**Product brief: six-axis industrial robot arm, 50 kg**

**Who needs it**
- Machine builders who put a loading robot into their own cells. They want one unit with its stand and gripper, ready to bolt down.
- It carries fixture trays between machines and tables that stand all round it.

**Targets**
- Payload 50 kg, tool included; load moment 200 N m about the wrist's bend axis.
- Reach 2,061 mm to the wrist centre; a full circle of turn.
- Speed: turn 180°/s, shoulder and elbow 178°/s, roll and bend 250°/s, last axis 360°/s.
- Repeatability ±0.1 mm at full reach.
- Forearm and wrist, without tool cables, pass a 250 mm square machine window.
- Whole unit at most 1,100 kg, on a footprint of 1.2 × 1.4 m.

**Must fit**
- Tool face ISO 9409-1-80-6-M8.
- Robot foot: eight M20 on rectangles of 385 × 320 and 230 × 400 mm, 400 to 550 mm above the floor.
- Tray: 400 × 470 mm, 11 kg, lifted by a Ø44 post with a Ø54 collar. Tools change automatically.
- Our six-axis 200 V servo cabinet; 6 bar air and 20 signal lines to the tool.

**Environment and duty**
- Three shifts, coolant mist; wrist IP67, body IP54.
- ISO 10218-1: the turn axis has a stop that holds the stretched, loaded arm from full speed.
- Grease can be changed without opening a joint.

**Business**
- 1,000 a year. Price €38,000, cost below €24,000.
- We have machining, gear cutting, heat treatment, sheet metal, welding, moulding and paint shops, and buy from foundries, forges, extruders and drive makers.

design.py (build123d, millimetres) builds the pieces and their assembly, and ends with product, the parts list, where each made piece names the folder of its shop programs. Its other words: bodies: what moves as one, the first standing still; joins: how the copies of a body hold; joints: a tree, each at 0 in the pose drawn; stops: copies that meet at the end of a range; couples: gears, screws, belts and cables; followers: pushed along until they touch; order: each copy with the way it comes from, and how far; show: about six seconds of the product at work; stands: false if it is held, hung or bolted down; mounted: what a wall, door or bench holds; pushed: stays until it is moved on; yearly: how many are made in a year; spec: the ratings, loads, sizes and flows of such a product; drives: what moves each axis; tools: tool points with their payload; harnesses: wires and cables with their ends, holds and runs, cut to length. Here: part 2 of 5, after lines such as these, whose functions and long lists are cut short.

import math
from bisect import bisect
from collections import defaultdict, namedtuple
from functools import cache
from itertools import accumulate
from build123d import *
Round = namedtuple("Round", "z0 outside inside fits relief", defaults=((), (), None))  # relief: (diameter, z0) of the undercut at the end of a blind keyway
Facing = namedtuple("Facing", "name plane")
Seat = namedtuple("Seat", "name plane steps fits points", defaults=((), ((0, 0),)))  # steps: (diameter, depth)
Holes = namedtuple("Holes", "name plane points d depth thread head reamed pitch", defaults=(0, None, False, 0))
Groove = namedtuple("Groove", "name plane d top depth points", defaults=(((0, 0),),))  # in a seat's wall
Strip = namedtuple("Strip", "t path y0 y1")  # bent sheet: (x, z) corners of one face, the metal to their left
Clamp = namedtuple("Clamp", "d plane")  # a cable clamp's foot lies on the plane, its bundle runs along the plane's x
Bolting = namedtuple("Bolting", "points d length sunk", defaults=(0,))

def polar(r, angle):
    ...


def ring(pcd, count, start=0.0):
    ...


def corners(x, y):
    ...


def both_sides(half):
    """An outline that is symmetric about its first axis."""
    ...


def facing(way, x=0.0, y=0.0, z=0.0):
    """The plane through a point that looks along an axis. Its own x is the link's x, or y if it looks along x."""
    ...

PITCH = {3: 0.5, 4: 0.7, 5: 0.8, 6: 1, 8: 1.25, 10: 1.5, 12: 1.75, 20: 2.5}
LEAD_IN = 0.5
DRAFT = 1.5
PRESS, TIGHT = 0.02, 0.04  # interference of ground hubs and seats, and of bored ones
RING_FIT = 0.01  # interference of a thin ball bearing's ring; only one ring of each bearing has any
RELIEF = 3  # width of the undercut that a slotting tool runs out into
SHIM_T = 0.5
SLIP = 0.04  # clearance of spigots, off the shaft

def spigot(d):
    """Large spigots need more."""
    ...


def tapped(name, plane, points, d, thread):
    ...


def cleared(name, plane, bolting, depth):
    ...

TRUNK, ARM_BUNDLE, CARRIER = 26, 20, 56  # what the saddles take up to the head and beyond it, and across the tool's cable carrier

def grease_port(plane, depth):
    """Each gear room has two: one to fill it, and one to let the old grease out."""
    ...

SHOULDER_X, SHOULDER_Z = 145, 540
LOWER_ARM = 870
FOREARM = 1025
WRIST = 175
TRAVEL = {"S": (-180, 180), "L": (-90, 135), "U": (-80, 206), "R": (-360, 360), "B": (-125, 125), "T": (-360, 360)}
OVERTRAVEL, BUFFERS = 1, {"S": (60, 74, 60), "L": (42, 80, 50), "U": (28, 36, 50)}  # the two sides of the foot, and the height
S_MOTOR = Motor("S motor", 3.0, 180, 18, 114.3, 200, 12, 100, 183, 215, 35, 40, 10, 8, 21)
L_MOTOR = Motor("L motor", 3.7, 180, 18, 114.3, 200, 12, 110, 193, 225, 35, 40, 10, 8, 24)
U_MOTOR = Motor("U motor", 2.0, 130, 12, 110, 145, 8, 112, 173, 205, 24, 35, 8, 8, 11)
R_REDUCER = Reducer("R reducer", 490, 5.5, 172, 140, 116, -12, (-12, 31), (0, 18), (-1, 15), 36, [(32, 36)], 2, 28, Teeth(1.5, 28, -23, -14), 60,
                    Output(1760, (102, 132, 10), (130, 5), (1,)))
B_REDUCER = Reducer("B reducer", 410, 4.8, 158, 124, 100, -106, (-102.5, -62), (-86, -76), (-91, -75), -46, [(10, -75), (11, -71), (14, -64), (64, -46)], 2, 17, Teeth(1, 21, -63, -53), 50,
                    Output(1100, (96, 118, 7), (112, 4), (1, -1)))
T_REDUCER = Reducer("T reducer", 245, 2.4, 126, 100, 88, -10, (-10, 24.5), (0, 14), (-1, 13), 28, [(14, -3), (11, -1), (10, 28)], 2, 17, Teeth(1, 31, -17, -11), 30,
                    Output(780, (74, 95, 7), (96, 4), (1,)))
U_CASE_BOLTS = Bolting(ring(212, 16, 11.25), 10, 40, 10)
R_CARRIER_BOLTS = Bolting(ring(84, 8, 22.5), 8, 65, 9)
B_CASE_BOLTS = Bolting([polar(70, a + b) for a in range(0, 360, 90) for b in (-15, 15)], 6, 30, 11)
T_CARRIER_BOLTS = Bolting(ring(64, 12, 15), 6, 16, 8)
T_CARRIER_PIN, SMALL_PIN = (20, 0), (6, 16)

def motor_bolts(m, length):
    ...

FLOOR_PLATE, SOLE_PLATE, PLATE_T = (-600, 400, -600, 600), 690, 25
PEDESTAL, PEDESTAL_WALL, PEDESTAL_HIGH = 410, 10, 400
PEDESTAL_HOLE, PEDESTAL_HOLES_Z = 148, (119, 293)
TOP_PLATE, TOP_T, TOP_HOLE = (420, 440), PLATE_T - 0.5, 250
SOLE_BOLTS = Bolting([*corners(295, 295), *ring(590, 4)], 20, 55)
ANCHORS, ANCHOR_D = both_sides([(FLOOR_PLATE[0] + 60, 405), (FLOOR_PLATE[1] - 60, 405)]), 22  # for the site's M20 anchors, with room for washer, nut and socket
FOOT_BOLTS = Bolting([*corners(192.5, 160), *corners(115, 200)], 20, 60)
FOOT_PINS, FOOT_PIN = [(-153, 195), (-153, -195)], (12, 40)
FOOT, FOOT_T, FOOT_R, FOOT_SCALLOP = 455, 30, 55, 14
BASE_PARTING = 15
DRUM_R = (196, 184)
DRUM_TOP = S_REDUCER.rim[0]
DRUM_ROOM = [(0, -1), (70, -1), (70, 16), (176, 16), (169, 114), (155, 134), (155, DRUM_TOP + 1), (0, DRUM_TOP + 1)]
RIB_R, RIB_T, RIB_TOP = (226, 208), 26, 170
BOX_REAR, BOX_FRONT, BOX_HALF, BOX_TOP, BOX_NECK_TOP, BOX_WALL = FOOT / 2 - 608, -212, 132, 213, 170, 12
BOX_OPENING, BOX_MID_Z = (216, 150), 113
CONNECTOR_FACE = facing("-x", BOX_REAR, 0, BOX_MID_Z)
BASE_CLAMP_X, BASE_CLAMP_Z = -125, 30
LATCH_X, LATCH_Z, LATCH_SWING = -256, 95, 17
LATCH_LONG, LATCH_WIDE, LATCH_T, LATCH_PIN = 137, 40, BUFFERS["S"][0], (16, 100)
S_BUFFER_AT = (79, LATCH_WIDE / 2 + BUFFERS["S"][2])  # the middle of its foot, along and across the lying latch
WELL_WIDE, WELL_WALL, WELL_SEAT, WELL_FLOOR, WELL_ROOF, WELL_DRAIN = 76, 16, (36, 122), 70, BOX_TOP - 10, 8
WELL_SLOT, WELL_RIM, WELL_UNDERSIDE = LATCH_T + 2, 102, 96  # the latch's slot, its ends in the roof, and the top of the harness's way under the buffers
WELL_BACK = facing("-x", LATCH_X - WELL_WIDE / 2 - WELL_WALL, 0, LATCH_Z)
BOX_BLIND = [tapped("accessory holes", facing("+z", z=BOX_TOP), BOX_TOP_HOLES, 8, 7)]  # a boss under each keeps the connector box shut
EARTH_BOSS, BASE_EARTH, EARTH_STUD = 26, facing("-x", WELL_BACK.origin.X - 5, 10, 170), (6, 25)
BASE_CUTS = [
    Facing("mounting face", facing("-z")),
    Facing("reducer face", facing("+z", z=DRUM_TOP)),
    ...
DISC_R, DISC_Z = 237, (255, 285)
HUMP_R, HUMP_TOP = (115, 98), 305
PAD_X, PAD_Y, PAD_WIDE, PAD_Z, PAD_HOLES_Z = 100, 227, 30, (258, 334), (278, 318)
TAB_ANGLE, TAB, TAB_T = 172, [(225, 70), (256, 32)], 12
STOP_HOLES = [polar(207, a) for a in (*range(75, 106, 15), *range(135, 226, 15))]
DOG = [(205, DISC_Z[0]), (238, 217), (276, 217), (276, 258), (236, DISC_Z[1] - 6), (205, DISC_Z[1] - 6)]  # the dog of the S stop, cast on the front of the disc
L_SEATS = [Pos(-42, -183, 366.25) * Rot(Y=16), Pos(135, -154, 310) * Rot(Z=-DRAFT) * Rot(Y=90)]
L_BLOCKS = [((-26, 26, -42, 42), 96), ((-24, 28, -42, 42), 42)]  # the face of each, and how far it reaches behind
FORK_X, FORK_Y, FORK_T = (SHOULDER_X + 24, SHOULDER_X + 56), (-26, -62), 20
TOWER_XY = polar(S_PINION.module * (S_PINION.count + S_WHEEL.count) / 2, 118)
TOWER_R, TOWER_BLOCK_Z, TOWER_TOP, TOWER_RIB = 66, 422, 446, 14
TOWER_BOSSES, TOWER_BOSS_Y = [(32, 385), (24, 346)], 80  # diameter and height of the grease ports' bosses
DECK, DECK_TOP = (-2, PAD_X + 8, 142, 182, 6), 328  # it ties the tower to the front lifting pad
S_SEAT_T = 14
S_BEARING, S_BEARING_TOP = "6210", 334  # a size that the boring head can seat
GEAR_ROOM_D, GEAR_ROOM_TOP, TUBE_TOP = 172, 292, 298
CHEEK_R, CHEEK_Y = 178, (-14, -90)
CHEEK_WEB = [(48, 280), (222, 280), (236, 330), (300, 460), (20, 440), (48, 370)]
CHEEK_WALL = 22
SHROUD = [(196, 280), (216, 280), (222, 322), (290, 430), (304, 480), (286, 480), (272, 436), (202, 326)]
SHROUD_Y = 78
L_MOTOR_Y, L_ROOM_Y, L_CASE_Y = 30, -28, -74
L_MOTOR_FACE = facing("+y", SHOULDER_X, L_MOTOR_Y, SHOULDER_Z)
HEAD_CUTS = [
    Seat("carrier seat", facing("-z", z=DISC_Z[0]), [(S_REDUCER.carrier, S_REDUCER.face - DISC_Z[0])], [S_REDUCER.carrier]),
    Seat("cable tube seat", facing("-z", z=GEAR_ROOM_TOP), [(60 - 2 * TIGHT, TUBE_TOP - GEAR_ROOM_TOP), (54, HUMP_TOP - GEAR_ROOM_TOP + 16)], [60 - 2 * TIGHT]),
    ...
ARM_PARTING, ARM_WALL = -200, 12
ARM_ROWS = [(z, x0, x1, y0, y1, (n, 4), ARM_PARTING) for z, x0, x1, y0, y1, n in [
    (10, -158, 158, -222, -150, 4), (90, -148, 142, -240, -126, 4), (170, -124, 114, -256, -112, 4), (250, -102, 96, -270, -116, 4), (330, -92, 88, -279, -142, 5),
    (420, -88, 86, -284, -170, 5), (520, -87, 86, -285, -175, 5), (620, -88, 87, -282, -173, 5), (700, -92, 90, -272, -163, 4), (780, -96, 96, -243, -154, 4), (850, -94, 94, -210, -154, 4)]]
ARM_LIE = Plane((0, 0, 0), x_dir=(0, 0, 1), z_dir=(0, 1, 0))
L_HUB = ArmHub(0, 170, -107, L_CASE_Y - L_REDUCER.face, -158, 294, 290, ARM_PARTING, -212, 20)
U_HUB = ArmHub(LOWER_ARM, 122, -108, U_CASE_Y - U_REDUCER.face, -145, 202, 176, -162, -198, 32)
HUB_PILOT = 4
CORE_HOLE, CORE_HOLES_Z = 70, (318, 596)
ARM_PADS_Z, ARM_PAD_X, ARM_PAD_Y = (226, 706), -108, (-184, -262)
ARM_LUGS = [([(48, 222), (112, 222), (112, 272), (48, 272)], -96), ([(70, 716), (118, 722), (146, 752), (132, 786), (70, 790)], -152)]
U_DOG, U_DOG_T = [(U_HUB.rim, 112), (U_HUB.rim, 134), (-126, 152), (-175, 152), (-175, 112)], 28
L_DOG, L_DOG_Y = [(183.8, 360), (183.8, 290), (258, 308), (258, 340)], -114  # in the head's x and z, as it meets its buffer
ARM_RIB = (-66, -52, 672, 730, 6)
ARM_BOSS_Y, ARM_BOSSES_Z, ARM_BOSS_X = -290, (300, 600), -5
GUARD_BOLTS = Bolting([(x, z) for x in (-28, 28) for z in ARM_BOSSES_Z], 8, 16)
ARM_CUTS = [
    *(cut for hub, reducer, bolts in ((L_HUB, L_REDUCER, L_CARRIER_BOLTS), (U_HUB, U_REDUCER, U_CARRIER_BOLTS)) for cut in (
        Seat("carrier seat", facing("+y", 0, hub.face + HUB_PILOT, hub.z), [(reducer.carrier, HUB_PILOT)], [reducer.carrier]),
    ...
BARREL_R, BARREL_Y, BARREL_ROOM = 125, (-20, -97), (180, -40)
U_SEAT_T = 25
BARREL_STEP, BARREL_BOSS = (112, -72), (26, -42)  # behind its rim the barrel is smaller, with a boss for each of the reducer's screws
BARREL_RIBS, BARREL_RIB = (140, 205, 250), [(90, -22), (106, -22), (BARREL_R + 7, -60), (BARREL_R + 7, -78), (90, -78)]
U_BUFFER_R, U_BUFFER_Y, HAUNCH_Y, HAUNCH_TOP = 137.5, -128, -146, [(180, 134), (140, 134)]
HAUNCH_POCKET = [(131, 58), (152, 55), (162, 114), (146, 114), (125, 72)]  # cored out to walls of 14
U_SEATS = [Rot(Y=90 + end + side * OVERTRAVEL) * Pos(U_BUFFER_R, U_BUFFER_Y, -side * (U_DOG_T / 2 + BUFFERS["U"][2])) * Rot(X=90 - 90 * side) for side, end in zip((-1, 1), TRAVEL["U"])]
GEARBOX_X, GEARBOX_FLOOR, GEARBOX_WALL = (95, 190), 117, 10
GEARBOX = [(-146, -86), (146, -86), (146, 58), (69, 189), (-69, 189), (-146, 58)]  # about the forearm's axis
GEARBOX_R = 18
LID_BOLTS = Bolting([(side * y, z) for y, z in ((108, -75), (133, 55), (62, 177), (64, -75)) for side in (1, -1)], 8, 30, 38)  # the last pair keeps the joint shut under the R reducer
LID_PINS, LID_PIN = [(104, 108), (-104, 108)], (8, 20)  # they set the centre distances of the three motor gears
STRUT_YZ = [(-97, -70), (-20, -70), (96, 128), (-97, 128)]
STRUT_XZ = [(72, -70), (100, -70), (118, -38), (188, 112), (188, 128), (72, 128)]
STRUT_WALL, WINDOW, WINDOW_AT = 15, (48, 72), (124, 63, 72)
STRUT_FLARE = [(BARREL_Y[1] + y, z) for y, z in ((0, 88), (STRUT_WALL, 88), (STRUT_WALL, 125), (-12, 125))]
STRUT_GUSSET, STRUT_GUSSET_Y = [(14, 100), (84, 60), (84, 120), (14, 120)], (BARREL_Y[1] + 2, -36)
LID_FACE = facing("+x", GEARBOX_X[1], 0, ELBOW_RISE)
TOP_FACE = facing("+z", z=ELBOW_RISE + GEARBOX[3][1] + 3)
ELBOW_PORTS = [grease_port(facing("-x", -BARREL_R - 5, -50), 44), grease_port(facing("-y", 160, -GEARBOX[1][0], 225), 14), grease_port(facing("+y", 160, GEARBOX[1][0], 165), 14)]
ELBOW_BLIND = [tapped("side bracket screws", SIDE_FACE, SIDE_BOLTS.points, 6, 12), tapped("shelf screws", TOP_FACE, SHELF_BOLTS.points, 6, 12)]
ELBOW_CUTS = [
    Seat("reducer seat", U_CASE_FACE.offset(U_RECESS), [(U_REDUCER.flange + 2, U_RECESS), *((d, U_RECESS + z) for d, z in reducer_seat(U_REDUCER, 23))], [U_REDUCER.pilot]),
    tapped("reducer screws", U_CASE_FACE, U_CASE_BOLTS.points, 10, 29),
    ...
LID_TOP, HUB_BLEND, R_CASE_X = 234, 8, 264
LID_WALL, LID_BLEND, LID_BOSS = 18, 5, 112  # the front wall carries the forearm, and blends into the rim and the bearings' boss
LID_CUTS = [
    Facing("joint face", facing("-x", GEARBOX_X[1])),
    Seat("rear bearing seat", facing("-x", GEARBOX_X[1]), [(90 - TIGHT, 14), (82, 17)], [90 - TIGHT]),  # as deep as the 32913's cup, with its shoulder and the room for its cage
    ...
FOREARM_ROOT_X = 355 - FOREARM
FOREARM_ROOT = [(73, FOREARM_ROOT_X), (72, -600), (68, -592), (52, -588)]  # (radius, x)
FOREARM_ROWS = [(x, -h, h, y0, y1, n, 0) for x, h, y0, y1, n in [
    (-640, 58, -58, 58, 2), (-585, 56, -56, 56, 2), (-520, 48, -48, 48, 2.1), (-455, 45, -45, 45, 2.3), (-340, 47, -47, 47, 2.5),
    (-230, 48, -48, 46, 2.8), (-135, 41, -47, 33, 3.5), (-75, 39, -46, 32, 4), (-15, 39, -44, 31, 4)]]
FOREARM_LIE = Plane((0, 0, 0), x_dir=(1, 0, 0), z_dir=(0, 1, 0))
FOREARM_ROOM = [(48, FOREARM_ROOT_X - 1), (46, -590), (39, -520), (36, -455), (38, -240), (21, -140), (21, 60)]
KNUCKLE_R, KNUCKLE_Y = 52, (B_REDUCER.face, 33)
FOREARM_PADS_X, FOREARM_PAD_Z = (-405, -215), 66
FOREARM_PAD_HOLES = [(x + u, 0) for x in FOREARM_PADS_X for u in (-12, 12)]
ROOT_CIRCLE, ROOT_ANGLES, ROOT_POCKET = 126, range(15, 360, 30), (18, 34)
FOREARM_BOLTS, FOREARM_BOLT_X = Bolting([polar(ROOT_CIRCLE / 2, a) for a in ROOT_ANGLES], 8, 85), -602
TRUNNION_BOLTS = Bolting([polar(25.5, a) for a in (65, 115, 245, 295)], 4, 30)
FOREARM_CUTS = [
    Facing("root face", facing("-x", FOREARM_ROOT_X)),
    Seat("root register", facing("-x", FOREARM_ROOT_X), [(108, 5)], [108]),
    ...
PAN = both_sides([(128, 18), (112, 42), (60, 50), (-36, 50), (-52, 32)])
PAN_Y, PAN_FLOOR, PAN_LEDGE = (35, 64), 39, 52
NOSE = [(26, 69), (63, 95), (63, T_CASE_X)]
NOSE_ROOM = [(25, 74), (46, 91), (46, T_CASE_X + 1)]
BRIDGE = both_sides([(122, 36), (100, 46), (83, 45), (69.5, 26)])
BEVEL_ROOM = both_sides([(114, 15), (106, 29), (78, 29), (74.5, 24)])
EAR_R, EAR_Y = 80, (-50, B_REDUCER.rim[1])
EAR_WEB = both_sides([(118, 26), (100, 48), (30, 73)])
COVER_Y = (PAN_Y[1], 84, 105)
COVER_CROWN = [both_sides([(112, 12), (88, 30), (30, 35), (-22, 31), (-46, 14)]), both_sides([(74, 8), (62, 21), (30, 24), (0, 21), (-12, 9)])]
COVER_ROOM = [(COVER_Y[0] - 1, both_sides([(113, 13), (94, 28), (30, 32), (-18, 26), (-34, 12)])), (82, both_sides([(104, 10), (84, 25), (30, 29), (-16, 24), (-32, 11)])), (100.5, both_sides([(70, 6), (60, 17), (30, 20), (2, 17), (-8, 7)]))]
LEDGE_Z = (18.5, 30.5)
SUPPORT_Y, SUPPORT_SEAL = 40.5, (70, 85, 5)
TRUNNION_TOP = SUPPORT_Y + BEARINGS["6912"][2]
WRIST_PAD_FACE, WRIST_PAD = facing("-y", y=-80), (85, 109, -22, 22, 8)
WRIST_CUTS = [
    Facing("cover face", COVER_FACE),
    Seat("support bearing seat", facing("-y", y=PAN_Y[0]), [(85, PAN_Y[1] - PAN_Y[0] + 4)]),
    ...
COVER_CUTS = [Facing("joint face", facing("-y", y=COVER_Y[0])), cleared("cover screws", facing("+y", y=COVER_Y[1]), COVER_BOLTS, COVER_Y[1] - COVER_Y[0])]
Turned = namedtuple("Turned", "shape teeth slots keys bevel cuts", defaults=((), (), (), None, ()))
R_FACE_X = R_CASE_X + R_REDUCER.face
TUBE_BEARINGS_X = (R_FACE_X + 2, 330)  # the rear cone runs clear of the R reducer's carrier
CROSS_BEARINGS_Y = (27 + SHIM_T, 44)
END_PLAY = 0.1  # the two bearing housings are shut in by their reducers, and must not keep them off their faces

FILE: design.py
TRUNNION = Turned(Round(CROSS_BEARINGS_Y[0], [(43 - SLIP, KNUCKLE_Y[1]), (SUPPORT_SEAL[0], SUPPORT_Y - 0.5), (66, SUPPORT_Y), (60 + RING_FIT, TRUNNION_TOP)],
                        [(28 - RING_FIT, CROSS_BEARINGS_Y[0] + 7), (24, CROSS_BEARINGS_Y[1] - END_PLAY), (28 - RING_FIT, TRUNNION_TOP)], [28 - RING_FIT, 60 + RING_FIT, SUPPORT_SEAL[0]]),
                  cuts=[cleared("screws", facing("+z", z=TRUNNION_TOP), TRUNNION_BOLTS, TRUNNION_TOP - KNUCKLE_Y[1])])
IDLER_Z = (42 + SHIM_T, 82)
IDLER_BARREL = [(15.5, IDLER_Z[0]), (17, 44), (17, 51.5), (12.5, 54), (12.5, 66), (17, 71), (17, 80.5), (15.5, IDLER_Z[1])]  # its waist passes the support bearing
IDLER_END = Seat("end face", facing("+z", z=IDLER_Z[1] + 5), [(37, 5)])
IDLER_SEATS = [Holes("shaft hole", facing("+z", z=IDLER_Z[1]), [(0, 0)], 18, 35), *(Seat("bearing seat", facing(way, z=z), [(28 - RING_FIT, 8), (23, 9)], [28 - RING_FIT]) for way, z in zip(("-z", "+z"), IDLER_Z))]
IDLER_WING = (45, 73.5, -29, 29)
IDLER_WING_T, IDLER_REBATE = 6, (17.5, 1)  # the foot is milled under both wings: from where, and how deep

SEAT_SCREW = (6, 16)


def seat_bolts(motor, thick):
    return Bolting(ring(0.94 * motor.pcd, 2, 30), *SEAT_SCREW, thick - 8)


def seat_cuts(motor, thick):
    return [cleared("motor screws", facing("-z", z=-thick), motor_bolts(motor, 55), thick), cleared("seat screws", facing("-z", z=-thick), seat_bolts(motor, thick), thick)]


S_SEAT_FIXING = Holes("fixture holes", facing("+z"), ring(150, 2), 6.6, S_SEAT_T)
S_MOTOR_SEAT = Turned(Round(-29, [(spigot(110), -S_SEAT_T), (236, 0)], [(72, -11.5), (60, -4), (S_MOTOR.spigot, 0)]), cuts=[*seat_cuts(S_MOTOR, S_SEAT_T), S_SEAT_FIXING])
U_MOTOR_SEAT = Turned(Round(-31, [(spigot(120), -U_SEAT_T), (172, 0)], [(60, -12), (50, -4), (U_MOTOR.spigot, 0)]), cuts=seat_cuts(U_MOTOR, U_SEAT_T))
ROOT_X = FOREARM + FOREARM_ROOT_X
# The R reducer's old grease leaves through a crank's bearings and one plug of the roll flange; the other plug lets it out beyond the B tube's tapered bearings
R_OUTLETS = [grease_port(facing("+y", y=72, z=323), 15), grease_port(facing("-x", -72, z=347.5), 15)]
R_CRANK_WAY = Holes("grease way", facing("+z", z=R_REDUCER.face), [(0, R_REDUCER.gear.module * (R_REDUCER.sun + R_REDUCER.gear.count) / 2)], 6, 14)
R_WAYS = [*(Holes("grease way", port.plane, [(0, 0)], d, depth) for port, d, depth in zip(R_OUTLETS, (6, 4.5), (30, 50))),
          Holes("grease way", facing("-z", *R_CRANK_WAY.points[0], R_FACE_X), [(0, 0)], 8, 30)]
ROLL_FLANGE = Turned(Round(R_FACE_X - 3, [(144, ROOT_X), (spigot(108), ROOT_X + 4)],
                           [(R_REDUCER.carrier, R_FACE_X), (47 - TIGHT, TUBE_BEARINGS_X[0] + 15), (41, TUBE_BEARINGS_X[1]), (47 - TIGHT, ROOT_X - 3), (52, ROOT_X + 4)]),
                     cuts=[cleared("carrier screws", facing("+z", z=ROOT_X + 4), R_CARRIER_BOLTS, 62), tapped("forearm screws", facing("+z", z=ROOT_X), FOREARM_BOLTS.points, 8, 20), *R_OUTLETS, *R_WAYS])
B_COVER = Turned(Round(B_REDUCER.back, [((132, 158), -98), (158, B_REDUCER.rim[0])], [(101, -103), (B_REDUCER.pilot + SLIP, B_REDUCER.rim[0])]),
                 cuts=[cleared("screws", facing("-z", z=B_REDUCER.back), B_CASE_BOLTS, 20)])
# Tool face: ISO 9409-1-80-6-M8
TOOL_BOLTS, TOOL_PIN = Bolting(ring(80, 6), 8, 20, 11), (8, 20)
TOOL_FACE = facing("+z", z=WRIST)
TOOL_FLANGE = Turned(Round(157.5, [(100, WRIST)], [(T_REDUCER.carrier, 160), (30, 167), (50, WRIST)]), cuts=[
    cleared("carrier screws", TOOL_FACE, T_CARRIER_BOLTS, 15), tapped("tool screws", TOOL_FACE, TOOL_BOLTS.points, 8, 14),
    Holes("pin hole", TOOL_FACE, [(0, 40)], TOOL_PIN[0], 16, reamed=True), Holes("second pin hole", TOOL_FACE, [(0, -40)], 6, 10, reamed=True),
    Holes("carrier pin hole", TOOL_FACE.offset(-8), [T_CARRIER_PIN], SMALL_PIN[0], 8, reamed=True)])

# ---------------------------------------------------------------- connector plate
CONNECTOR_PLATE, CONNECTOR_T = (254, 188), 6
Socket = namedtuple("Socket", "name at cutout bolts sold_as")  # rectangular heavy-duty connectors, with the cut-outs and screws of sizes 24B and 16B
POWER_SOCKET = Socket("Panel socket", (-74, 0), (36, 113), Bolting(corners(16, 65), 4, 10),
                      "size 24B, with lever, and a frame with two 10 mm2 earth terminals and six crimp modules: three 3 x 40 A (1.5 to 10 mm2), two 8 x 16 A (0.5 to 4 mm2), one 12 x 10 A (0.14 to 2.5 mm2)")
SIGNAL_SOCKET = Socket("Signal socket", (-16, 0), (36, 86), Bolting(corners(16, 51.5), 4, 10), "size 16B, with lever and a 40-pole insert for gold-plated 10 A crimp contacts (0.14 to 2.5 mm2)")
SOCKETS = (POWER_SOCKET, SIGNAL_SOCKET)
POWER_MODULES, MODULE_PITCH, FRAME_EARTHS = [(3, 1, 9), (3, 1, 9), (2, 1, 18), (4, 2, 6), (4, 2, 6), (4, 3, 4.5)], 14.6, [(0, -50), (0, 50)]  # columns, rows and pitch of the contacts that each module is fitted with
USER_SOCKET_AT, AIR_INLET_AT, EARTH_AT = (40, -52), (82, -52), (-45, 62)
LOCK_NUT_T, SOCKET_BACK = 4, 20
BOARD_AT, BOARD, BOARD_T, STANDOFF = (60, -2), (70, 44), 1.6, 8
BOARD_BOLTS = Bolting(corners(30, 17), 3, 6)
BATTERY_AT, BATTERY = (60, 48), (56, 32, 17)
BATTERY_BOLTS = Bolting([(-34, 0), (34, 0)], 3, 6)

# ---------------------------------------------------------------- cable brackets and valve box
BRACKET_BOLTS = Bolting(STOP_HOLES[-3:-1], 12, 25)
CABLE_TRAY = Strip(4, [(-340, 380), (-340, 340), (-268, 340), (-236, DISC_Z[1]), (-160, DISC_Z[1])], -168, -35)
CABLE_POST = Strip(6, [(-222, DISC_Z[1] + CABLE_TRAY.t), (-150, DISC_Z[1] + CABLE_TRAY.t), (-104, 462), (-180, 462)], -120, -35)
POST_NOTCH = (80, 400, -200, -100, 4)  # along the upright leg from its foot: room for the lower arm while it squeezes its buffer
TRAY_NOTCH = (-280, 0, -300, CABLE_POST.y0, 4)
POST_CLAMP = Clamp(TRUNK, Plane((-148, -62, 462), (-1, 0, 0), (0, 0, 1)))
TRAY_CLAMP = Clamp(ARM_BUNDLE, Plane((-302, -140, 344), (0, -1, 0), (0, 0, 1)))
GUARD = Strip(4, [(-52, 30), (-52, 0), (52, 0), (52, 30)], 140, 618)
# The guard's walls end short of the clamps, so that the moving loops pass over no edge
GUARD_HALF = [(40, GUARD.y0), (40, 190), (100, 190), (100, 530), (40, 530), (40, GUARD.y1)]
GUARD_OUTLINE = GUARD_HALF + [(-x, y) for x, y in reversed(GUARD_HALF)]
GUARD_CLAMPS = [Clamp(ARM_BUNDLE, Plane((0, z, GUARD.t), (0, 1, 0), (0, 0, 1))) for z in (180, 540)]
SIDE_BRACKET = Strip(6, [(-130, 0), (196, 0), (196, 58)], -400, -200)
SIDE_OUTLINE = [(132, -200), (210, -200), (210, -305), (180, -305), (180, -398), (-60, -398), (-128, -345), (-122, -296), (100, -296)]
SIDE_CLAMPS = [Clamp(ARM_BUNDLE, Plane((10, -368, SIDE_BRACKET.t), (-1, 0, 0), (0, 0, 1)))]
CABLE_STAY, STAY_ANGLES = Strip(6, [(194, DISC_Z[1]), (232, DISC_Z[1]), (232, 398)], -16, 16), (105, 165)
STAY_BOLT, STAY_TIE_Z = Bolting([(math.hypot(*STOP_HOLES[0]), 0)], 12, 20), 380
CARRIER_PLATE, CARRIER_PLATE_T = (-320, -190, -30, 30), 6
CARRIER_PLATE_BOLTS = Bolting(FOREARM_PAD_HOLES[2:], 8, 20)
FOREARM_CLAMP = Clamp(CARRIER, Plane((-290, 0, CARRIER_PLATE_T), (*polar(1, -15), 0), (0, 0, 1)))
OUTLET_FACE = Plane((SIDE_BRACKET.path[1][0], 0, 34), (0, 1, 0), (1, 0, 0))
USER_OUTLET_AT, AIR_OUTLET_AT = (-228, 0), (-278, 0)
AIR_ELBOW = (18, 24)  # height and length of its branch
SHELF, SHELF_T = (-228, 176, -140, 146), 6
VALVE_BOX_AT, VALVE_BOX = (-158, -21), (190, 236, 62)
VALVE_BOX_BOLTS = Bolting([(-48, 62), (48, 0), (-48, -100)], 6, 20)
VALVES_AT, VALVES = (-150, 134), (190, 62, 50)
VALVES_BOLTS = Bolting([(-30, -14), (30, -14)], 6, 20)
RAMP_FOLD, RAMP_WAY = 25, polar(1, 35)
RAMP, RAMP_FOOT = Strip(6, [(-14, 0), (RAMP_FOLD, 0), (RAMP_FOLD + 78 * RAMP_WAY[0], 78 * RAMP_WAY[1])], -28, 28), Plane((110, 112, SHELF_T), (*polar(1, -30), 0), (0, 0, 1))
RAMP_BOLTS = Bolting([(0, -16), (0, 16)], 6, 12)
RAMP_CLAMP = Clamp(CARRIER, Plane((RAMP_FOLD + 45 * RAMP_WAY[0], 0, 45 * RAMP_WAY[1]), (RAMP_WAY[0], 0, RAMP_WAY[1]), (-RAMP_WAY[1], 0, RAMP_WAY[0])).offset(RAMP.t))
GLANDS = [facing("-x", -VALVE_BOX[0] / 2, 20, 26), facing("-x", -VALVE_BOX[0] / 2, -50, 26), facing("+x", VALVE_BOX[0] / 2, 80, 26), facing("+x", VALVE_BOX[0] / 2, 30, 26)]
GLAND_LONG = 27
VALVE_INLET = facing("+y", -20, VALVES[1] / 2, 13)
VALVE_OUTLETS = [facing("+x", VALVES[0] / 2, y, 13) for y in (-21, -7, 7, 21)]
FITTING_LONG = 12

# ---------------------------------------------------------------- tool
CHANGER_D, CHANGER_X = 160, (195, 256, 320)
CHANGER_BOLTS = Bolting(ring(125, 6, 30), 8, 60, 13)  # ISO 9409-1-125 circle
CHANGER_PIN = (62.5, 0)
CHANGER_TIE, TIE_BRIDGE = facing("+x", CHANGER_D / 2, 0, 240), 5
ADAPTER = Turned(Round(WRIST - 4, [(50 - SLIP, WRIST), (148, CHANGER_X[0])], [(30, 190), (63, CHANGER_X[0])]), cuts=[
    cleared("flange screws", facing("+z", z=CHANGER_X[0]), TOOL_BOLTS, 20), tapped("changer screws", facing("+z", z=CHANGER_X[0]), CHANGER_BOLTS.points, 8, 23),
    Holes("pin hole", facing("+z", z=CHANGER_X[0]), [(0, 40), CHANGER_PIN], TOOL_PIN[0], 21, reamed=True)])
WRIST_PLATE, WRIST_PLATE_T = (WRIST_PAD[0], 168, -28, 28), 6  # carries the clamp at the cable carrier's end
WRIST_CLAMP = Clamp(CARRIER, Plane((155, 0, WRIST_PLATE_T), (0, 1, 0), (0, 0, 1)))
MODULE, MODULE_PORTS = (48, 128, 30), [facing("-x", -24, 104, z) for z in (22, 8)]
MODULE_SOCKET, *MODULE_INLETS = (facing("+x", MODULE[0] / 2, y, z) for y, z in ((117, 15), (104, 8), (104, 22), (92, 8), (92, 22)))
BRACKET_T, BRACKET_HALF, GUSSET_T = 15, 58, 15
UPRIGHT_Z, BEAM_END, GUSSET_LEGS = (-55, 122), 595, (130, 100)
UPRIGHT_BOLTS = Bolting(corners(28, 40), 8, 30)
UPRIGHT_PINS, BEAM_PINS_Y, GRIPPER_PINS = ring(80, 2), (-42, 42), ring(90, 2, 90)
BEAM_BOLTS = Bolting([*((CHANGER_X[2] + BRACKET_T / 2, y) for y in (-25, 25)), *((x, y) for x in (365, 415) for y in (-50, 50))], 6, 25, 7)
GUSSET_BOLTS = Bolting([(y, 98) for y in (-50, 50)], 6, 25)
GRIPPER_X, GRIPPER_D, GRIPPER_Z, JAW_Z = 530, 140, 26, 12
GRIPPER_BOLTS = Bolting(corners(36, 36), 8, 20, 9)
JAW_ANGLES, JAW_STROKE, JAW_SPARE = (60, 180, 300), 10, 3  # from the gripped post outward, and left over inward
GRIPPER_PORTS = [facing("-y", x, -GRIPPER_D / 2, 84) for x in (-10, 10)]
FINGER, FINGER_WIDE = [(30, JAW_Z), (74, JAW_Z), (74, -8), (52, -40), (52, -70), (22, -70), (22, -40), (30, -32)], 30
FINGER_BOLTS = Bolting([(40, 0), (64, 0)], 6, 25)
TRAY, TRAY_T, TRAY_Z = (400, 470), 20, -84
TRAY_POST = Round(TRAY_Z, [(60, -72), (44, -40), ((44, 54), -35), (54, -24), (44, 8)])  # its collar hangs on the fingers' chamfers
TRAY_CLAMPS = [(150, 130, 180), (160, 20, 180), (60, 190, 270), (150, -130, 180), (-60, -190, 90)]
TRAY_BLOCKS = [(120, 165), (120, 70)]


# ================================================================ features that many pieces share
def outline(points, r=0.0):
    """A flat face through corner points, with its corners rounded."""
    if sum(a[0] * b[1] - b[0] * a[1] for a, b in zip(points, [*points[1:], points[0]])) < 0:
        points = points[::-1]
    face = Face(Wire.make_polygon(points))
    return face.fillet_2d(r, face.vertices()) if r else face


def oblong(x0, x1, y0, y1, r=0.0):
    return outline([(x0, y0), (x1, y0), (x1, y1), (x0, y1)], r)


def disc(d, at=(0, 0)):
    return Face(Wire.make_circle(d / 2, Plane((*at, 0))))


def clipped_square(size, corner):
    a, b = size / 2, size / 2 - corner
    return outline([(a, b), (b, a), (-b, a), (-a, b), (-a, -b), (-b, -a), (b, -a), (a, -b)], 4)


def prism(face, z0, z1, plane=Plane.XY, taper=0.0, edge=0.0, mode=Mode.ADD):
    """Extrudes a face from z0 to z1 over a plane; edge rounds the far rim."""
    way = Axis(plane.offset(z0).origin, plane.z_dir * (z1 - z0))
    block = Solid.extrude(plane.offset(z0) * face, plane.z_dir * (z1 - z0))
    if taper:
        block = block.draft(block.faces().sort_by(way)[1:-1], Plane(way.position, z_dir=way.direction), taper)
    if edge:
        block = block.fillet(edge, block.faces().sort_by(way)[-1].edges())
    add(block, mode=mode)


def side_prism(face, y0, y1, **how):
    """The same for a face drawn in x and z, from y0 to y1."""
    prism(face, -y0, -y1, Plane.XZ, **how)


def spun(points, plane=Plane.XY, mode=Mode.ADD):
    """Revolves (radius, height) points about a plane's normal."""
    revolve(plane.location * (Plane.XZ * outline(points)), Axis(plane.origin, plane.z_dir), mode=mode)


def blend(r, above=-math.inf, below=math.inf):
    """Rounds the corners where the last feature meets the piece, between two heights."""
    fillet(edges(Select.NEW).filter_by(lambda edge: above < edge.center().Z < below), r)


def to_axis(points):
    return [(0, points[0][1]), *points, (0, points[-1][1])]


def sleeve(bore, d, z0, z1, plane=Plane.XY, mode=Mode.ADD):
    spun([(bore / 2, z0), (d / 2, z0), (d / 2, z1), (bore / 2, z1)], plane, mode)


def contour(z0, steps, side):
    """(radius, z) along the outside (side 1) or the bore (side -1) of a turned shape, with a lead-in on each proud edge."""
    spans = [(*((v / 2 for v in d) if isinstance(d, tuple) else (d / 2, d / 2)), a, b) for (d, b), a in zip(steps, [z0, *(z for _, z in steps)])]
    points = []
    for k, (r0, r1, a, b) in enumerate(spans):
        plain = r0 == r1 > (0 if side > 0 else 5.6) and b - a > 3 * LEAD_IN
        first = plain and (k == 0 or side * (r0 - spans[k - 1][1]) > 1.6)
        last = plain and (k == len(spans) - 1 or side * (r1 - spans[k + 1][0]) > 1.6)
        points += [(r0 - side * LEAD_IN, a), (r0, a + LEAD_IN)] if first else [(r0, a)]
        points += [(r1, b - LEAD_IN), (r1 - side * LEAD_IN, b)] if last else [(r1, b)]
    return [p for p, q in zip(points, [None, *points]) if p != q]


def turn(shape):
    bore = contour(shape.z0, shape.inside or [(0, shape.outside[-1][1])], -1)
    spun([*contour(shape.z0, shape.outside, 1), *reversed(bore)])
    if shape.relief:
        d, z = shape.relief
        prism(disc(d), z, z + RELIEF, mode=Mode.SUBTRACT)


def lead_ins(seat):
    """(diameter, depth of its mouth) for each fit of a seat that has room for a chamfer."""
    above = [(math.inf, 0), *seat.steps]
    return [(d, top) for (d, _), (wider, top) in zip(seat.steps, above) if d in seat.fits and wider - d > 7]


def cut_profile(cut):
    if isinstance(cut, Groove):
        return to_axis([(cut.d / 2, -cut.top), (cut.d / 2, -cut.depth)])
    if isinstance(cut, Seat):
        steps, chamfers = cut.steps, dict(lead_ins(cut))
    else:
        hole = [(cut.d, cut.thread), (cut.d - (cut.pitch or PITCH[cut.d]), cut.depth)] if cut.thread else [(cut.d, cut.depth)]
        steps, chamfers = [*([cut.head] if cut.head else []), *hole], {}
    points = []
    for (d, depth), top in zip(steps, [0, *(z for _, z in steps)]):
        points += [(d / 2 + LEAD_IN, -top), (d / 2, -top - LEAD_IN)] if d in chamfers else [(d / 2, -top)]
        points.append((d / 2, -depth))
    return to_axis(points)


def machine(cuts):
    """Cuts seats and holes. Threads are plain, at their major diameter."""
    tools = [(cut, Solid.revolve(Plane.XZ * outline(cut_profile(cut)), 360, Axis.Z)) for cut in cuts if not isinstance(cut, Facing)]
    if tools:
        add([cut.plane.location * Pos(*p) * tool for cut, tool in tools for p in cut.points], mode=Mode.SUBTRACT)


def section(x, y0, y1, z0, z1, n, mid, slope):
    """A cast link's outline at x: y0 to y1 wide at the parting (mid), z0 to z1 high; n says how full it is above and below."""
    y, half, arcs = (y0 + y1) / 2, (y1 - y0) / 2, []
    for high, power in zip((z1 - mid, z0 - mid), n):
        lean = slope * abs(high)
        turns = [k * math.pi / 400 for k in range(401)]
        rise = [abs(math.sin(t)) ** (2 / power) if 0 < k < 400 else 0 for k, t in enumerate(turns)]
        fine = [Vector(x, y + (half - lean * r) * math.copysign(abs(math.cos(t)) ** (2 / power), math.cos(t)), mid + high * r) for t, r in zip(turns, rise)]
        run = [0, *accumulate((b - a).length for a, b in zip(fine, fine[1:]))]
        spots = [(bisect(run, s := run[-1] * k / 12) - 1, s) for k in range(1, 12)]
        points = [fine[0], *(fine[i] + (fine[i + 1] - fine[i]) * ((s - run[i]) / (run[i + 1] - run[i])) for i, s in spots), fine[-1]]
        ways = [Vector(0, -lean, way * high).normalized() * (run[-1] / 12) for way in (1, -1)]
        arcs.append(Edge.make_spline(points, ways, parameters=list(range(13)), scale=False))
    return Wire(arcs)


def even(rows, count=20):
    """Rows at even steps, on curves that pass through the given ones without overshooting."""
    flat = [(*r[:5], *(r[5] if isinstance(r[5], tuple) else (r[5], r[5])), r[6]) for r in rows]
    steps = [b[0] - a[0] for a, b in zip(flat, flat[1:])]
    rates = [[(v - u) / h for u, v in zip(a, b)] for a, b, h in zip(flat, flat[1:], steps)]
    slopes = [rates[0], *([2 * p * q / (p + q) if p * q > 0 else 0 for p, q in zip(a, b)] for a, b in zip(rates, rates[1:])), rates[-1]]
    for i in range(count):
        s, k = i * sum(steps) / (count - 1), 0
        while k < len(steps) - 1 and s > steps[k]:
            s, k = s - steps[k], k + 1
        t, h = s / steps[k], steps[k]
        r = [(1 + 2 * t) * (1 - t) ** 2 * a + t * (1 - t) ** 2 * h * p + t * t * (3 - 2 * t) * b + t * t * (t - 1) * h * q for a, b, p, q in zip(flat[k], flat[k + 1], slopes[k], slopes[k + 1])]
        yield (*r[:5], (r[5], r[6]), r[7])


def link_body(rows, lie, wall=0):
    """The smooth body of a cast link through its rows; with a wall, the room inside it."""
    rows = [(x, y0 + wall, y1 - wall, z0 + wall, z1 - wall, n, mid) for x, y0, y1, z0, z1, n, mid in rows]
    return Solid.make_loft([lie * section(*row, math.tan(math.radians(DRAFT))) for row in even(rows)])


# ================================================================ pedestal
FLOOR_CUTS = [Holes("anchor holes", facing("+z", z=PLATE_T), ANCHORS, ANCHOR_D, PLATE_T), tapped("sole plate bolts", facing("+z", z=PLATE_T), SOLE_BOLTS.points, 20, PLATE_T + 5)]
TOP_CUTS = [tapped("foot bolts", facing("+z", z=TOP_T), FOOT_BOLTS.points, 20, PLATE_T + 5), Holes("pin holes", facing("+z", z=TOP_T), FOOT_PINS, FOOT_PIN[0], PLATE_T + 2, reamed=True)]
SOLE_CUTS = [cleared("bolt holes", facing("+z", z=PLATE_T), SOLE_BOLTS, PLATE_T)]


def make_floor_plate():
    with BuildPart() as plate:
        prism(oblong(*FLOOR_PLATE, 5), 0, PLATE_T)
        machine(FLOOR_CUTS)
    return plate.part


def make_sole_plate():
    with BuildPart() as plate:
        prism(outline(corners(SOLE_PLATE / 2, SOLE_PLATE / 2), 5), 0, PLATE_T)
        machine(SOLE_CUTS)
    return plate.part


def make_pedestal_wall():
    """Each wall butts against the back of the next."""
    with BuildPart() as wall:
        with BuildSketch():
            add(oblong(-PEDESTAL / 2, PEDESTAL / 2 - PEDESTAL_WALL, 0, PEDESTAL_HIGH))
            with Locations(*((0, z) for z in PEDESTAL_HOLES_Z)):
                Circle(PEDESTAL_HOLE / 2, mode=Mode.SUBTRACT)
        extrude(amount=PEDESTAL_WALL)
    return wall.part


def make_top_plate():
    with BuildPart() as plate:
        with BuildSketch():
            RectangleRounded(*TOP_PLATE, 3)
            Circle(TOP_HOLE / 2, mode=Mode.SUBTRACT)
        extrude(amount=TOP_T)
        machine(TOP_CUTS)
    return plate.part


# ================================================================ castings
def foot_outline():
    h, s = FOOT / 2, FOOT / 2 - FOOT_SCALLOP
    face = outline(both_sides([(s, 95), (h, 125), (h, h), (85, h), (55, s), (-55, s), (-85, h), (-h, h)]))
    face = face.fillet_2d(FOOT_R, [v for v in face.vertices() if min(abs(v.X), abs(v.Y)) > s])
    return face.fillet_2d(40, [v for v in face.vertices() if min(abs(v.X), abs(v.Y)) < 130])


def on_latch(along, across):
    """(y, z) of a point of the latch as it lies toward +y."""
    (up, out), (side, down) = polar(along, LATCH_SWING), polar(across, LATCH_SWING)
    return out + side, LATCH_Z + up - down


def left_and_right(half):
    """An outline that is symmetric about its second axis."""
    return [*half, *((-u, v) for u, v in reversed(half))]


def latch_well():
    """The room of the latch and its two buffers, open to the top of the connector box."""
    low, high = (on_latch(along, S_BUFFER_AT[1]) for along in WELL_SEAT)
    with BuildPart() as well:
        prism(outline(left_and_right([low, high, (high[0], WELL_ROOF)]), 6), LATCH_X - WELL_WIDE / 2, LATCH_X + WELL_WIDE / 2, Plane.YZ)
        slot = outline(left_and_right([(20, WELL_FLOOR), (WELL_RIM, WELL_ROOF - 6), (WELL_RIM, BOX_TOP + 10)]), 6)
        prism(slot, LATCH_X - WELL_SLOT / 2, LATCH_X + WELL_SLOT / 2, Plane.YZ)  # the buffers go in through it too
    return well.part


@cache
def base_body():
    with BuildPart() as base:
        prism(foot_outline(), BASE_PARTING, 0, taper=DRAFT)
        prism(foot_outline(), BASE_PARTING, FOOT_T + 2, taper=DRAFT, edge=4)
        spun(to_axis([(DRUM_R[0], FOOT_T), (DRUM_R[1], DRUM_TOP)]))
        blend(8)
        for angle in range(45, 360, 90):
            loft([Rot(Z=angle) * Pos(Z=z) * oblong(170, r, -t / 2, t / 2, 5) for z, r, t in ((FOOT_T, RIB_R[0], RIB_T + 8), (RIB_TOP, RIB_R[1], RIB_T))])
            blend(6)
        with BuildPart():
            prism(oblong(BOX_REAR - 30, BOX_FRONT + 5, -BOX_HALF - 3, BOX_HALF + 3, 14), BASE_PARTING, BOX_TOP, taper=DRAFT, edge=6)
            prism(oblong(BOX_FRONT - 20, -100, -BOX_HALF + 4, BOX_HALF - 4, 14), BASE_PARTING, BOX_NECK_TOP, taper=DRAFT, edge=6)
            blend(8, BASE_PARTING + 1)
        split(bisect_by=Plane.YZ.offset(BOX_REAR))
        prism(oblong(BOX_FRONT - 2, -190, -40, 40, 6), BOX_NECK_TOP - 2, BOX_TOP + 12, taper=DRAFT, edge=3)
        prism(oblong(-205, -193, -8, 8, 3), BOX_TOP + 8, DISC_Z[0] - 3, taper=DRAFT, edge=2)  # zero mark: it reaches up to the head's, inside the dog's sweep
    return base.part


@cache
def base_room():
    with BuildPart() as room:
        spun(DRUM_ROOM)
        half = BOX_HALF - BOX_WALL - 2
        prism(oblong(-half, half, BASE_PARTING + BOX_WALL, BOX_TOP - BOX_WALL, 12), BOX_REAR + 18, BOX_FRONT - BOX_WALL, Plane.YZ)
        prism(oblong(-half + 12, half - 12, BASE_PARTING + BOX_WALL, 138, 12), BOX_FRONT - 20, -100, Plane.YZ)
        prism(outline(corners(BOX_OPENING[0] / 2, BOX_OPENING[1] / 2), 14), 1, -20, CONNECTOR_FACE)
        prism(oblong(BASE_CLAMP_X - 32, BASE_CLAMP_X + 32, -16, 16, 6), 0, BASE_CLAMP_Z, mode=Mode.SUBTRACT)
        walls = left_and_right([(28, WELL_FLOOR - 14), (54, WELL_UNDERSIDE), (BOX_HALF, WELL_UNDERSIDE), (BOX_HALF, BOX_TOP)])
        prism(outline(walls, 10), WELL_BACK.origin.X, 2 * LATCH_X - WELL_BACK.origin.X, Plane.YZ, mode=Mode.SUBTRACT)
        prism(disc(3 * WELL_DRAIN, (LATCH_X, 0)), 0, WELL_FLOOR, mode=Mode.SUBTRACT)
        prism(disc(EARTH_BOSS), 0, -10, BASE_EARTH, mode=Mode.SUBTRACT)
        keep_blind(BOX_BLIND)
    return room.part

def casting(body, room, cuts):
    with BuildPart() as piece:
        add(body)
        add(room, mode=Mode.SUBTRACT)
        machine(cuts)
    return piece.part


def make_base():
    return casting(base_body(), [base_room(), latch_well()], BASE_CUTS)


def turn_dog():
    """Its flanks lean as the lying latch does, and meet it behind the ends of the range."""
    spare = DOG[2][0] * math.radians(OVERTRAVEL)
    flank = [(y - spare, z) for y, z in (on_latch(along, -LATCH_WIDE / 2) for along in (110, 200))]
    with BuildPart() as dog:
        side_prism(outline(DOG, 3), -50, 50)
        prism(outline(left_and_right(flank)), 0, 300, Plane.YZ, mode=Mode.INTERSECT)
    return dog.part


def motor_tower():
    """The ribbed column under the S motor, about its own axis."""
    foot, top, reach = DISC_Z[1] - 2, TOWER_BLOCK_Z + 4, S_MOTOR.square / 2 - 4
    with BuildPart() as tower:
        spun(to_axis([(TOWER_R + 12, foot), (TOWER_R + 7, HUMP_TOP + 1), (TOWER_R, HUMP_TOP + 22), (TOWER_R, top)]))
        for d, z in TOWER_BOSSES:
            prism(disc(d), -30, 0, facing("+y", 0, TOWER_BOSS_Y, z), edge=3)
            blend(3)
        for rib in ((-reach, 0, 0, TOWER_RIB), (-50, -50 + TOWER_RIB, 0, reach), (50 - TOWER_RIB, 50, 0, reach)):
            prism(oblong(*rib, 5), foot, top)
            blend(4, foot + 0.1, top - 1)
        prism(seat_outline(S_MOTOR), TOWER_TOP, TOWER_BLOCK_Z, edge=3)
    return tower.part


@cache
def head_body():
    axis = (SHOULDER_X, SHOULDER_Z)
    with BuildPart() as head:
        prism(disc(2 * DISC_R), *DISC_Z, taper=DRAFT, edge=5)
        spun(to_axis([(HUMP_R[0], DISC_Z[1]), (HUMP_R[1], HUMP_TOP)]))
        fillet(edges().filter_by(GeomType.CIRCLE).sort_by(Axis.Z)[-1], 15)
        prism(Rot(Z=TAB_ANGLE) * outline(both_sides([(200, 70), *TAB]), 6), DISC_Z[0], DISC_Z[0] + TAB_T, taper=DRAFT)
        blend(6, DISC_Z[0] + TAB_T - 1)
        prism(Rot(Z=TAB_ANGLE) * oblong(230, 254, -8, 8, 3), DISC_Z[0] + TAB_T, DISC_Z[0] + TAB_T + 5)  # zero mark
        for x in (-PAD_X, PAD_X):
            for side in (1, -1):
                pad = outline([(side * y, z) for y, z in ((PAD_Y, DISC_Z[0]), (PAD_Y, PAD_Z[1]), (186, PAD_Z[1]), (150, DISC_Z[1] - 2), (150, DISC_Z[0]))])
                prism(pad.fillet_2d(20, pad.vertices().group_by(Axis.Y)[-1].sort_by(lambda v: abs(v.X))[:1]), x - PAD_WIDE / 2, x + PAD_WIDE / 2, Plane.YZ)
                blend(4, DISC_Z[0] + 1)
        add(Pos(*TOWER_XY) * motor_tower())
        prism(oblong(*DECK), DISC_Z[1] - 2, DECK_TOP, edge=4)
        side_prism(disc(2 * CHEEK_R, axis), CHEEK_Y[1], CHEEK_Y[0], edge=5)
        side_prism(outline(CHEEK_WEB, 12), CHEEK_Y[1] + 2, CHEEK_Y[0] - 6)
        side_prism(outline(SHROUD, 6), CHEEK_Y[0] - 10, SHROUD_Y, edge=4)
        prism(seat_outline(L_MOTOR), 0, CHEEK_Y[0] - L_MOTOR_Y, L_MOTOR_FACE)
        top = SHOULDER_Z + CHEEK_R
        side_prism(oblong(SHOULDER_X - 9, SHOULDER_X + 9, SHOULDER_Z + 80, top - 3, 4), CHEEK_Y[0] - 8, CHEEK_Y[0] + 16, edge=3)
        blend(5)
        add(turn_dog())
        for seat, (face, deep) in zip(L_SEATS, L_BLOCKS):
            prism(oblong(*face, 4), 0, -deep, Plane(seat))
        for y in FORK_Y:  # zero-mark fork
            side_prism(oblong(*FORK_X, top - 18, top + 34, 4), y, y - FORK_T)
    return head.part


@cache
def head_room():
    with BuildPart() as room:
        prism(disc(GEAR_ROOM_D), DISC_Z[0] - 1, GEAR_ROOM_TOP, edge=4)
        spun(to_axis([(28, DISC_Z[0] - 1), (28, 298), (42, 304), (42, S_BEARING_TOP), (50, S_BEARING_TOP), (50, TOWER_TOP + 1)]), facing("+z", *TOWER_XY))
        spun(to_axis([(52, 1), (52, L_ROOM_Y - L_MOTOR_Y), (134, L_ROOM_Y - L_MOTOR_Y), (134, CHEEK_Y[1] - L_MOTOR_Y - 1)]), L_MOTOR_FACE)
        side_prism(outline([(68, 310), (208, 310), (222, 356), (68, 356)], 10), CHEEK_Y[1], CHEEK_Y[0] - 6 - CHEEK_WALL)
    return room.part


def make_turning_head():
    return casting(head_body(), head_room(), HEAD_CUTS)


@cache
def arm_body():
    with BuildPart() as arm:
        add(link_body(ARM_ROWS, ARM_LIE))
        for hub in (L_HUB, U_HUB):
            side_prism(disc(2 * hub.r, (0, hub.z)), hub.widest, hub.rim, taper=DRAFT, edge=4)
            side_prism(disc(2 * hub.r, (0, hub.z)), hub.widest, hub.crown, taper=hub.slope, edge=8)
        for z, x, r in zip(ARM_PADS_Z, (ARM_PAD_X - 12, ARM_PAD_X), (4, 8)):
            with BuildPart():
                for y in ARM_PAD_Y:
                    side_prism(oblong(x, -50, z - 18, z + 18, 6), ARM_PARTING, y, taper=DRAFT, edge=3)
            blend(r)
        for points, y in ARM_LUGS:
            side_prism(outline(points, 8), ARM_PARTING, y, taper=DRAFT, edge=3)
            side_prism(outline(points, 8), ARM_PARTING, ARM_PARTING - 6, taper=20)
        prism(outline([(y, LOWER_ARM - r) for y, r in U_DOG]), -U_DOG_T / 2, U_DOG_T / 2, Plane.YZ)
        dog = Rot(Z=TRAVEL["L"][1] + OVERTRAVEL) * Pos(-SHOULDER_X, -SHOULDER_Z) * outline(L_DOG, 3)
        side_prism(dog, ARM_PARTING, L_DOG_Y, taper=DRAFT)
        side_prism(dog, ARM_PARTING, ARM_PARTING - 6, taper=20)
        side_prism(oblong(*ARM_RIB), ARM_PARTING, -150, taper=DRAFT, edge=4)
        blend(6)
        for z in CORE_HOLES_Z:  # the rounded mouths of the core holes
            side_prism(disc(CORE_HOLE + 3, (0, z)), ARM_PARTING - 10, -80, taper=DRAFT, mode=Mode.SUBTRACT)
            blend(6)
        for x, z in GUARD_BOLTS.points:
            side_prism(disc(32, (ARM_BOSS_X + x, z)), ARM_BOSS_Y + 28, ARM_BOSS_Y, taper=8)
        for hub in (L_HUB, U_HUB):
            plane = facing("+y", z=hub.z)
            spun(to_axis([(hub.recess / 2 - 4, hub.face + HUB_PILOT), (hub.recess / 2 - 1, hub.face + HUB_PILOT + 3), (hub.recess / 2 + 1, hub.rim + 20)]), plane, Mode.SUBTRACT)
            spun(to_axis([(hub.pocket / 2 - 8, hub.floor - 2), (hub.pocket / 2 - 2, hub.floor - 8), (hub.pocket / 2 + 4, ARM_BOSS_Y)]), plane, Mode.SUBTRACT)
    return arm.part


@cache
def arm_room():
    with BuildPart() as room:
        add(link_body(ARM_ROWS, ARM_LIE, ARM_WALL))
        for hub in (L_HUB, U_HUB):
            side_prism(disc(2 * hub.r - 10, (0, hub.z)), 0, ARM_BOSS_Y, mode=Mode.SUBTRACT)
        for z in CORE_HOLES_Z:
            side_prism(disc(CORE_HOLE + 4, (0, z)), ARM_PARTING - 10, -80, taper=DRAFT)
    return room.part


def make_lower_arm():
    return casting(arm_body(), arm_room(), ARM_CUTS)


def inset(face, by):
    return Face(face.outer_wire().offset_2d(-by)) if by else face


def strut(wall=0):
    """The box that carries the gear case on the elbow's barrel, in front of the U motor."""
    with BuildPart() as box:
        prism(inset(outline(STRUT_YZ, 14), wall), 0, GEARBOX_X[1], Plane.YZ)
        if not wall:
            prism(outline(STRUT_FLARE), *GEARBOX_X, Plane.YZ)
        side_prism(inset(outline(STRUT_XZ, 3), wall), -120, 120, mode=Mode.INTERSECT)
    return box.part


def keep_blind(cuts):
    """Bosses in a room, so that no tapped hole lets grease out or water in."""
    for cut in cuts:
        for p in cut.points:
            prism(disc(cut.d + 9, p), 0, -cut.depth - 5, cut.plane, edge=2, mode=Mode.SUBTRACT)


def gear_room_outline():
    with BuildSketch() as room:
        add(inset(outline(GEARBOX, GEARBOX_R), GEARBOX_WALL))
        with Locations(*LID_BOLTS.points, *LID_PINS):
            Circle(11, mode=Mode.SUBTRACT)
    return room.face()


@cache
def elbow_body():
    with BuildPart() as casing:
        side_prism(disc(2 * BARREL_R), BARREL_Y[1], BARREL_STEP[1], edge=4)
        side_prism(disc(2 * BARREL_STEP[0]), BARREL_STEP[1] - 2, BARREL_Y[0] - 14, edge=6)
        side_prism(disc(196), BARREL_Y[0] - 20, BARREL_Y[0])
        blend(6)
        for p in U_CASE_BOLTS.points:
            side_prism(disc(BARREL_BOSS[0], p), BARREL_STEP[1] - 2, BARREL_BOSS[1], edge=4)
        lower, upper = ([(p.X, p.Z) for p in ((seat * Pos(X=x)).position for x in (-24, 18))] for seat in U_SEATS)
        side_prism(outline([*lower, *HAUNCH_TOP, *reversed(upper)], 3), BARREL_Y[1] + STRUT_WALL, HAUNCH_Y)
        side_prism(outline(HAUNCH_POCKET, 5), HAUNCH_Y, BARREL_Y[1] - 2, edge=4, mode=Mode.SUBTRACT)
        add(strut())
        side_prism(outline(STRUT_GUSSET, 5), *STRUT_GUSSET_Y, edge=3)
        side_prism(disc(196), BARREL_Y[0], 120, mode=Mode.SUBTRACT)
        prism(outline(GEARBOX, GEARBOX_R), 0, GEARBOX_X[0] - GEARBOX_X[1], LID_FACE)
        fillet(edges(Select.NEW).filter_by(Axis.X).sort_by(Axis.Y)[-1], 10)
        prism(oblong(114, 174, -48, 48, 6), -6, 0, TOP_FACE)
        prism(disc(26), -28, 0, ELBOW_PORTS[0].plane, edge=3)
        for angle in BARREL_RIBS:
            prism(outline(BARREL_RIB, 4), -7, 7, Plane(Rot(Y=-angle)))
        side_prism(oblong(-9, 9, -BARREL_R - 8, -100, 3), BARREL_Y[1] + 1, BARREL_Y[0] - 16, edge=2)  # zero mark
    return casing.part


@cache
def elbow_room():
    with BuildPart() as room:
        add(strut(STRUT_WALL))
        slope = Vector(0, STRUT_YZ[2][1] - STRUT_YZ[1][1], STRUT_YZ[1][0] - STRUT_YZ[2][0])
        prism(outline(corners(WINDOW[0] / 2, WINDOW[1] / 2), 16), -25, 15, Plane(WINDOW_AT, (1, 0, 0), slope))
        side_prism(disc(2 * BARREL_R + 2), BARREL_Y[1], BARREL_Y[0], mode=Mode.SUBTRACT)
        side_prism(disc(216), BARREL_Y[0], 120, mode=Mode.SUBTRACT)
        prism(gear_room_outline(), 1, GEARBOX_FLOOR - GEARBOX_X[1], LID_FACE)
        side_prism(disc(BARREL_ROOM[0]), BARREL_Y[1] - 1, BARREL_ROOM[1], edge=3)
        side_prism(disc(110), BARREL_ROOM[1], BARREL_Y[0] + 1)
        keep_blind(ELBOW_BLIND)
    return room.part


def make_elbow_casing():
    return casting(elbow_body(), elbow_room(), ELBOW_CUTS)


@cache
def roll_housing_body():
    with BuildPart() as lid:
        prism(outline(GEARBOX, GEARBOX_R), GEARBOX_X[1], LID_TOP, Plane.YZ, taper=2, edge=14)
        r = R_REDUCER.flange / 2
        spun(to_axis([(r + 4, GEARBOX_X[1]), (r + 1, R_CASE_X)]), Plane.YZ)
        blend(HUB_BLEND)
        prism(oblong(r - 6, r + 12, -10, 10, 3), LID_TOP - 2, R_CASE_X - 4, Plane.YZ, taper=2)  # zero mark
    return lid.part


@cache
def roll_housing_room():
    with BuildPart() as room:
        prism(gear_room_outline() - disc(LID_BOSS), GEARBOX_X[1] - 1, LID_TOP - LID_WALL, Plane.YZ, edge=LID_BLEND)
    return room.part


def make_roll_housing():
    return casting(roll_housing_body(), roll_housing_room(), LID_CUTS)


@cache
def forearm_body():
    with BuildPart() as arm:
        add(link_body(FOREARM_ROWS, FOREARM_LIE))
        for x in FOREARM_PADS_X:
            pad = outline([(x - 50, 30), (x - 24, FOREARM_PAD_Z), (x + 24, FOREARM_PAD_Z), (x + 90, 30)], 4)
            with BuildPart():
                for y in (-15, 15):
                    side_prism(pad, 0, y, taper=DRAFT, edge=3)
            blend(6)
        spun(to_axis(FOREARM_ROOT), Plane.YZ)
        wide, long = ROOT_POCKET
        for angle in ROOT_ANGLES:  # pockets for the screws' heads
            prism(Rot(Z=angle) * key_outline(wide, (ROOT_CIRCLE - wide) / 2, 90), FOREARM_BOLT_X + 3, FOREARM_BOLT_X + long, Plane.YZ, mode=Mode.SUBTRACT)
        side_prism(oblong(FOREARM_ROOT_X + 4, FOREARM_ROOT_X + 34, -8, 8, 3), 68, 78, taper=DRAFT, edge=2)  # zero mark
        for y in KNUCKLE_Y:
            side_prism(disc(2 * KNUCKLE_R), 0, y, taper=DRAFT)
    return arm.part


@cache
def forearm_room():
    with BuildPart() as room:
        spun(to_axis(FOREARM_ROOM), Plane.YZ)
    return room.part


def make_forearm():
    return casting(forearm_body(), forearm_room(), FOREARM_CUTS)


@cache
def wrist_body():
    with BuildPart() as body:
        side_prism(outline(PAN, 12), PAN_Y[1], PAN_Y[0], edge=3)
        spun(to_axis(NOSE), Plane.YZ)
        side_prism(outline(BRIDGE, 5), EAR_Y[0] - 6, PAN_Y[0] + 4)
        side_prism(disc(2 * EAR_R), EAR_Y[1], EAR_Y[0], edge=3)
        side_prism(outline(EAR_WEB, 14), EAR_Y[0] - 1, EAR_Y[1] + 3, edge=10)
        prism(oblong(*WRIST_PAD), -20, 0, WRIST_PAD_FACE)
        prism(oblong(PAN_Y[0] + 4, PAN_Y[0] + 16, -9, 9, 2), PAN[4][0] + 2, PAN[4][0] - 3, Plane.YZ)  # zero mark
    return body.part


@cache
def wrist_room():
    with BuildPart() as room:
        spun(to_axis(NOSE_ROOM), Plane.YZ)
        side_prism(outline(BEVEL_ROOM, 4), 0, PAN_Y[1] + 1)
        slot, ledge = LEDGE_Z
        side_prism(oblong(48, 90, -slot, slot, 4), PAN_FLOOR, PAN_Y[1] + 1)
        side_prism(oblong(20, 90, -ledge, ledge), PAN_LEDGE, PAN_Y[1] + 1)
        side_prism(oblong(20, 60, -slot, slot), PAN_LEDGE - 3, PAN_Y[1] + 1)
    return room.part


def make_wrist_body():
    return casting(wrist_body(), wrist_room(), WRIST_CUTS)


@cache
def gear_cover_body():
    with BuildPart() as cover:
        side_prism(outline(PAN, 12), *COVER_Y[:2], taper=DRAFT, edge=3)
        loft([Plane.XZ.offset(-y) * outline(points, 5) for y, points in zip(COVER_Y[1:], COVER_CROWN)])
    return cover.part


def gear_cover_room():
    with BuildPart() as room:
        loft([Plane.XZ.offset(-y) * outline(points, 5) for y, points in COVER_ROOM], ruled=True)
    return room.part


def make_gear_cover():
    return casting(gear_cover_body(), gear_cover_room(), COVER_CUTS)


# ================================================================ gears, shafts and sleeves
def tooth_half_angle(module, count, radius, play):
    """Half the angle that an involute tooth of 20 degrees spans at a radius."""
    pitch, pressure = module * count / 2, math.radians(20)
    roll = math.acos(min(1, pitch * math.cos(pressure) / radius))
    return (math.pi * module / 2 - play) / (2 * pitch) + math.tan(pressure) - pressure - math.tan(roll) + roll


@cache
def gear_outline(teeth, over=0.0):
    """Spur teeth, the first on +x; over lets them stand past the blank's turned tips."""
    module, count = teeth.module, teeth.count
    root, top = module * (count / 2 - 1.25), module * (count / 2 + 1) + over
    foot = max(root, module * count / 2 * math.cos(math.radians(20)))

    def point(k, side, r):
        return polar(r, 360 * k / count + side * math.degrees(tooth_half_angle(module, count, r, teeth.thin * module)))

    rim = []
    for k in range(count):
        for side in (-1, 1):
            rim.append(Edge.make_three_point_arc(*(point(k, side, r) for r in (foot, (foot + top) / 2, top))))
            if foot > root:
                rim.append(Edge.make_line(point(k, side, root), point(k, side, foot)))
        rim += [Edge.make_line(point(k, -1, top), point(k, 1, top)), Edge.make_line(point(k, 1, root), point(k + 1, -1, root))]
    return Face(Wire(rim))
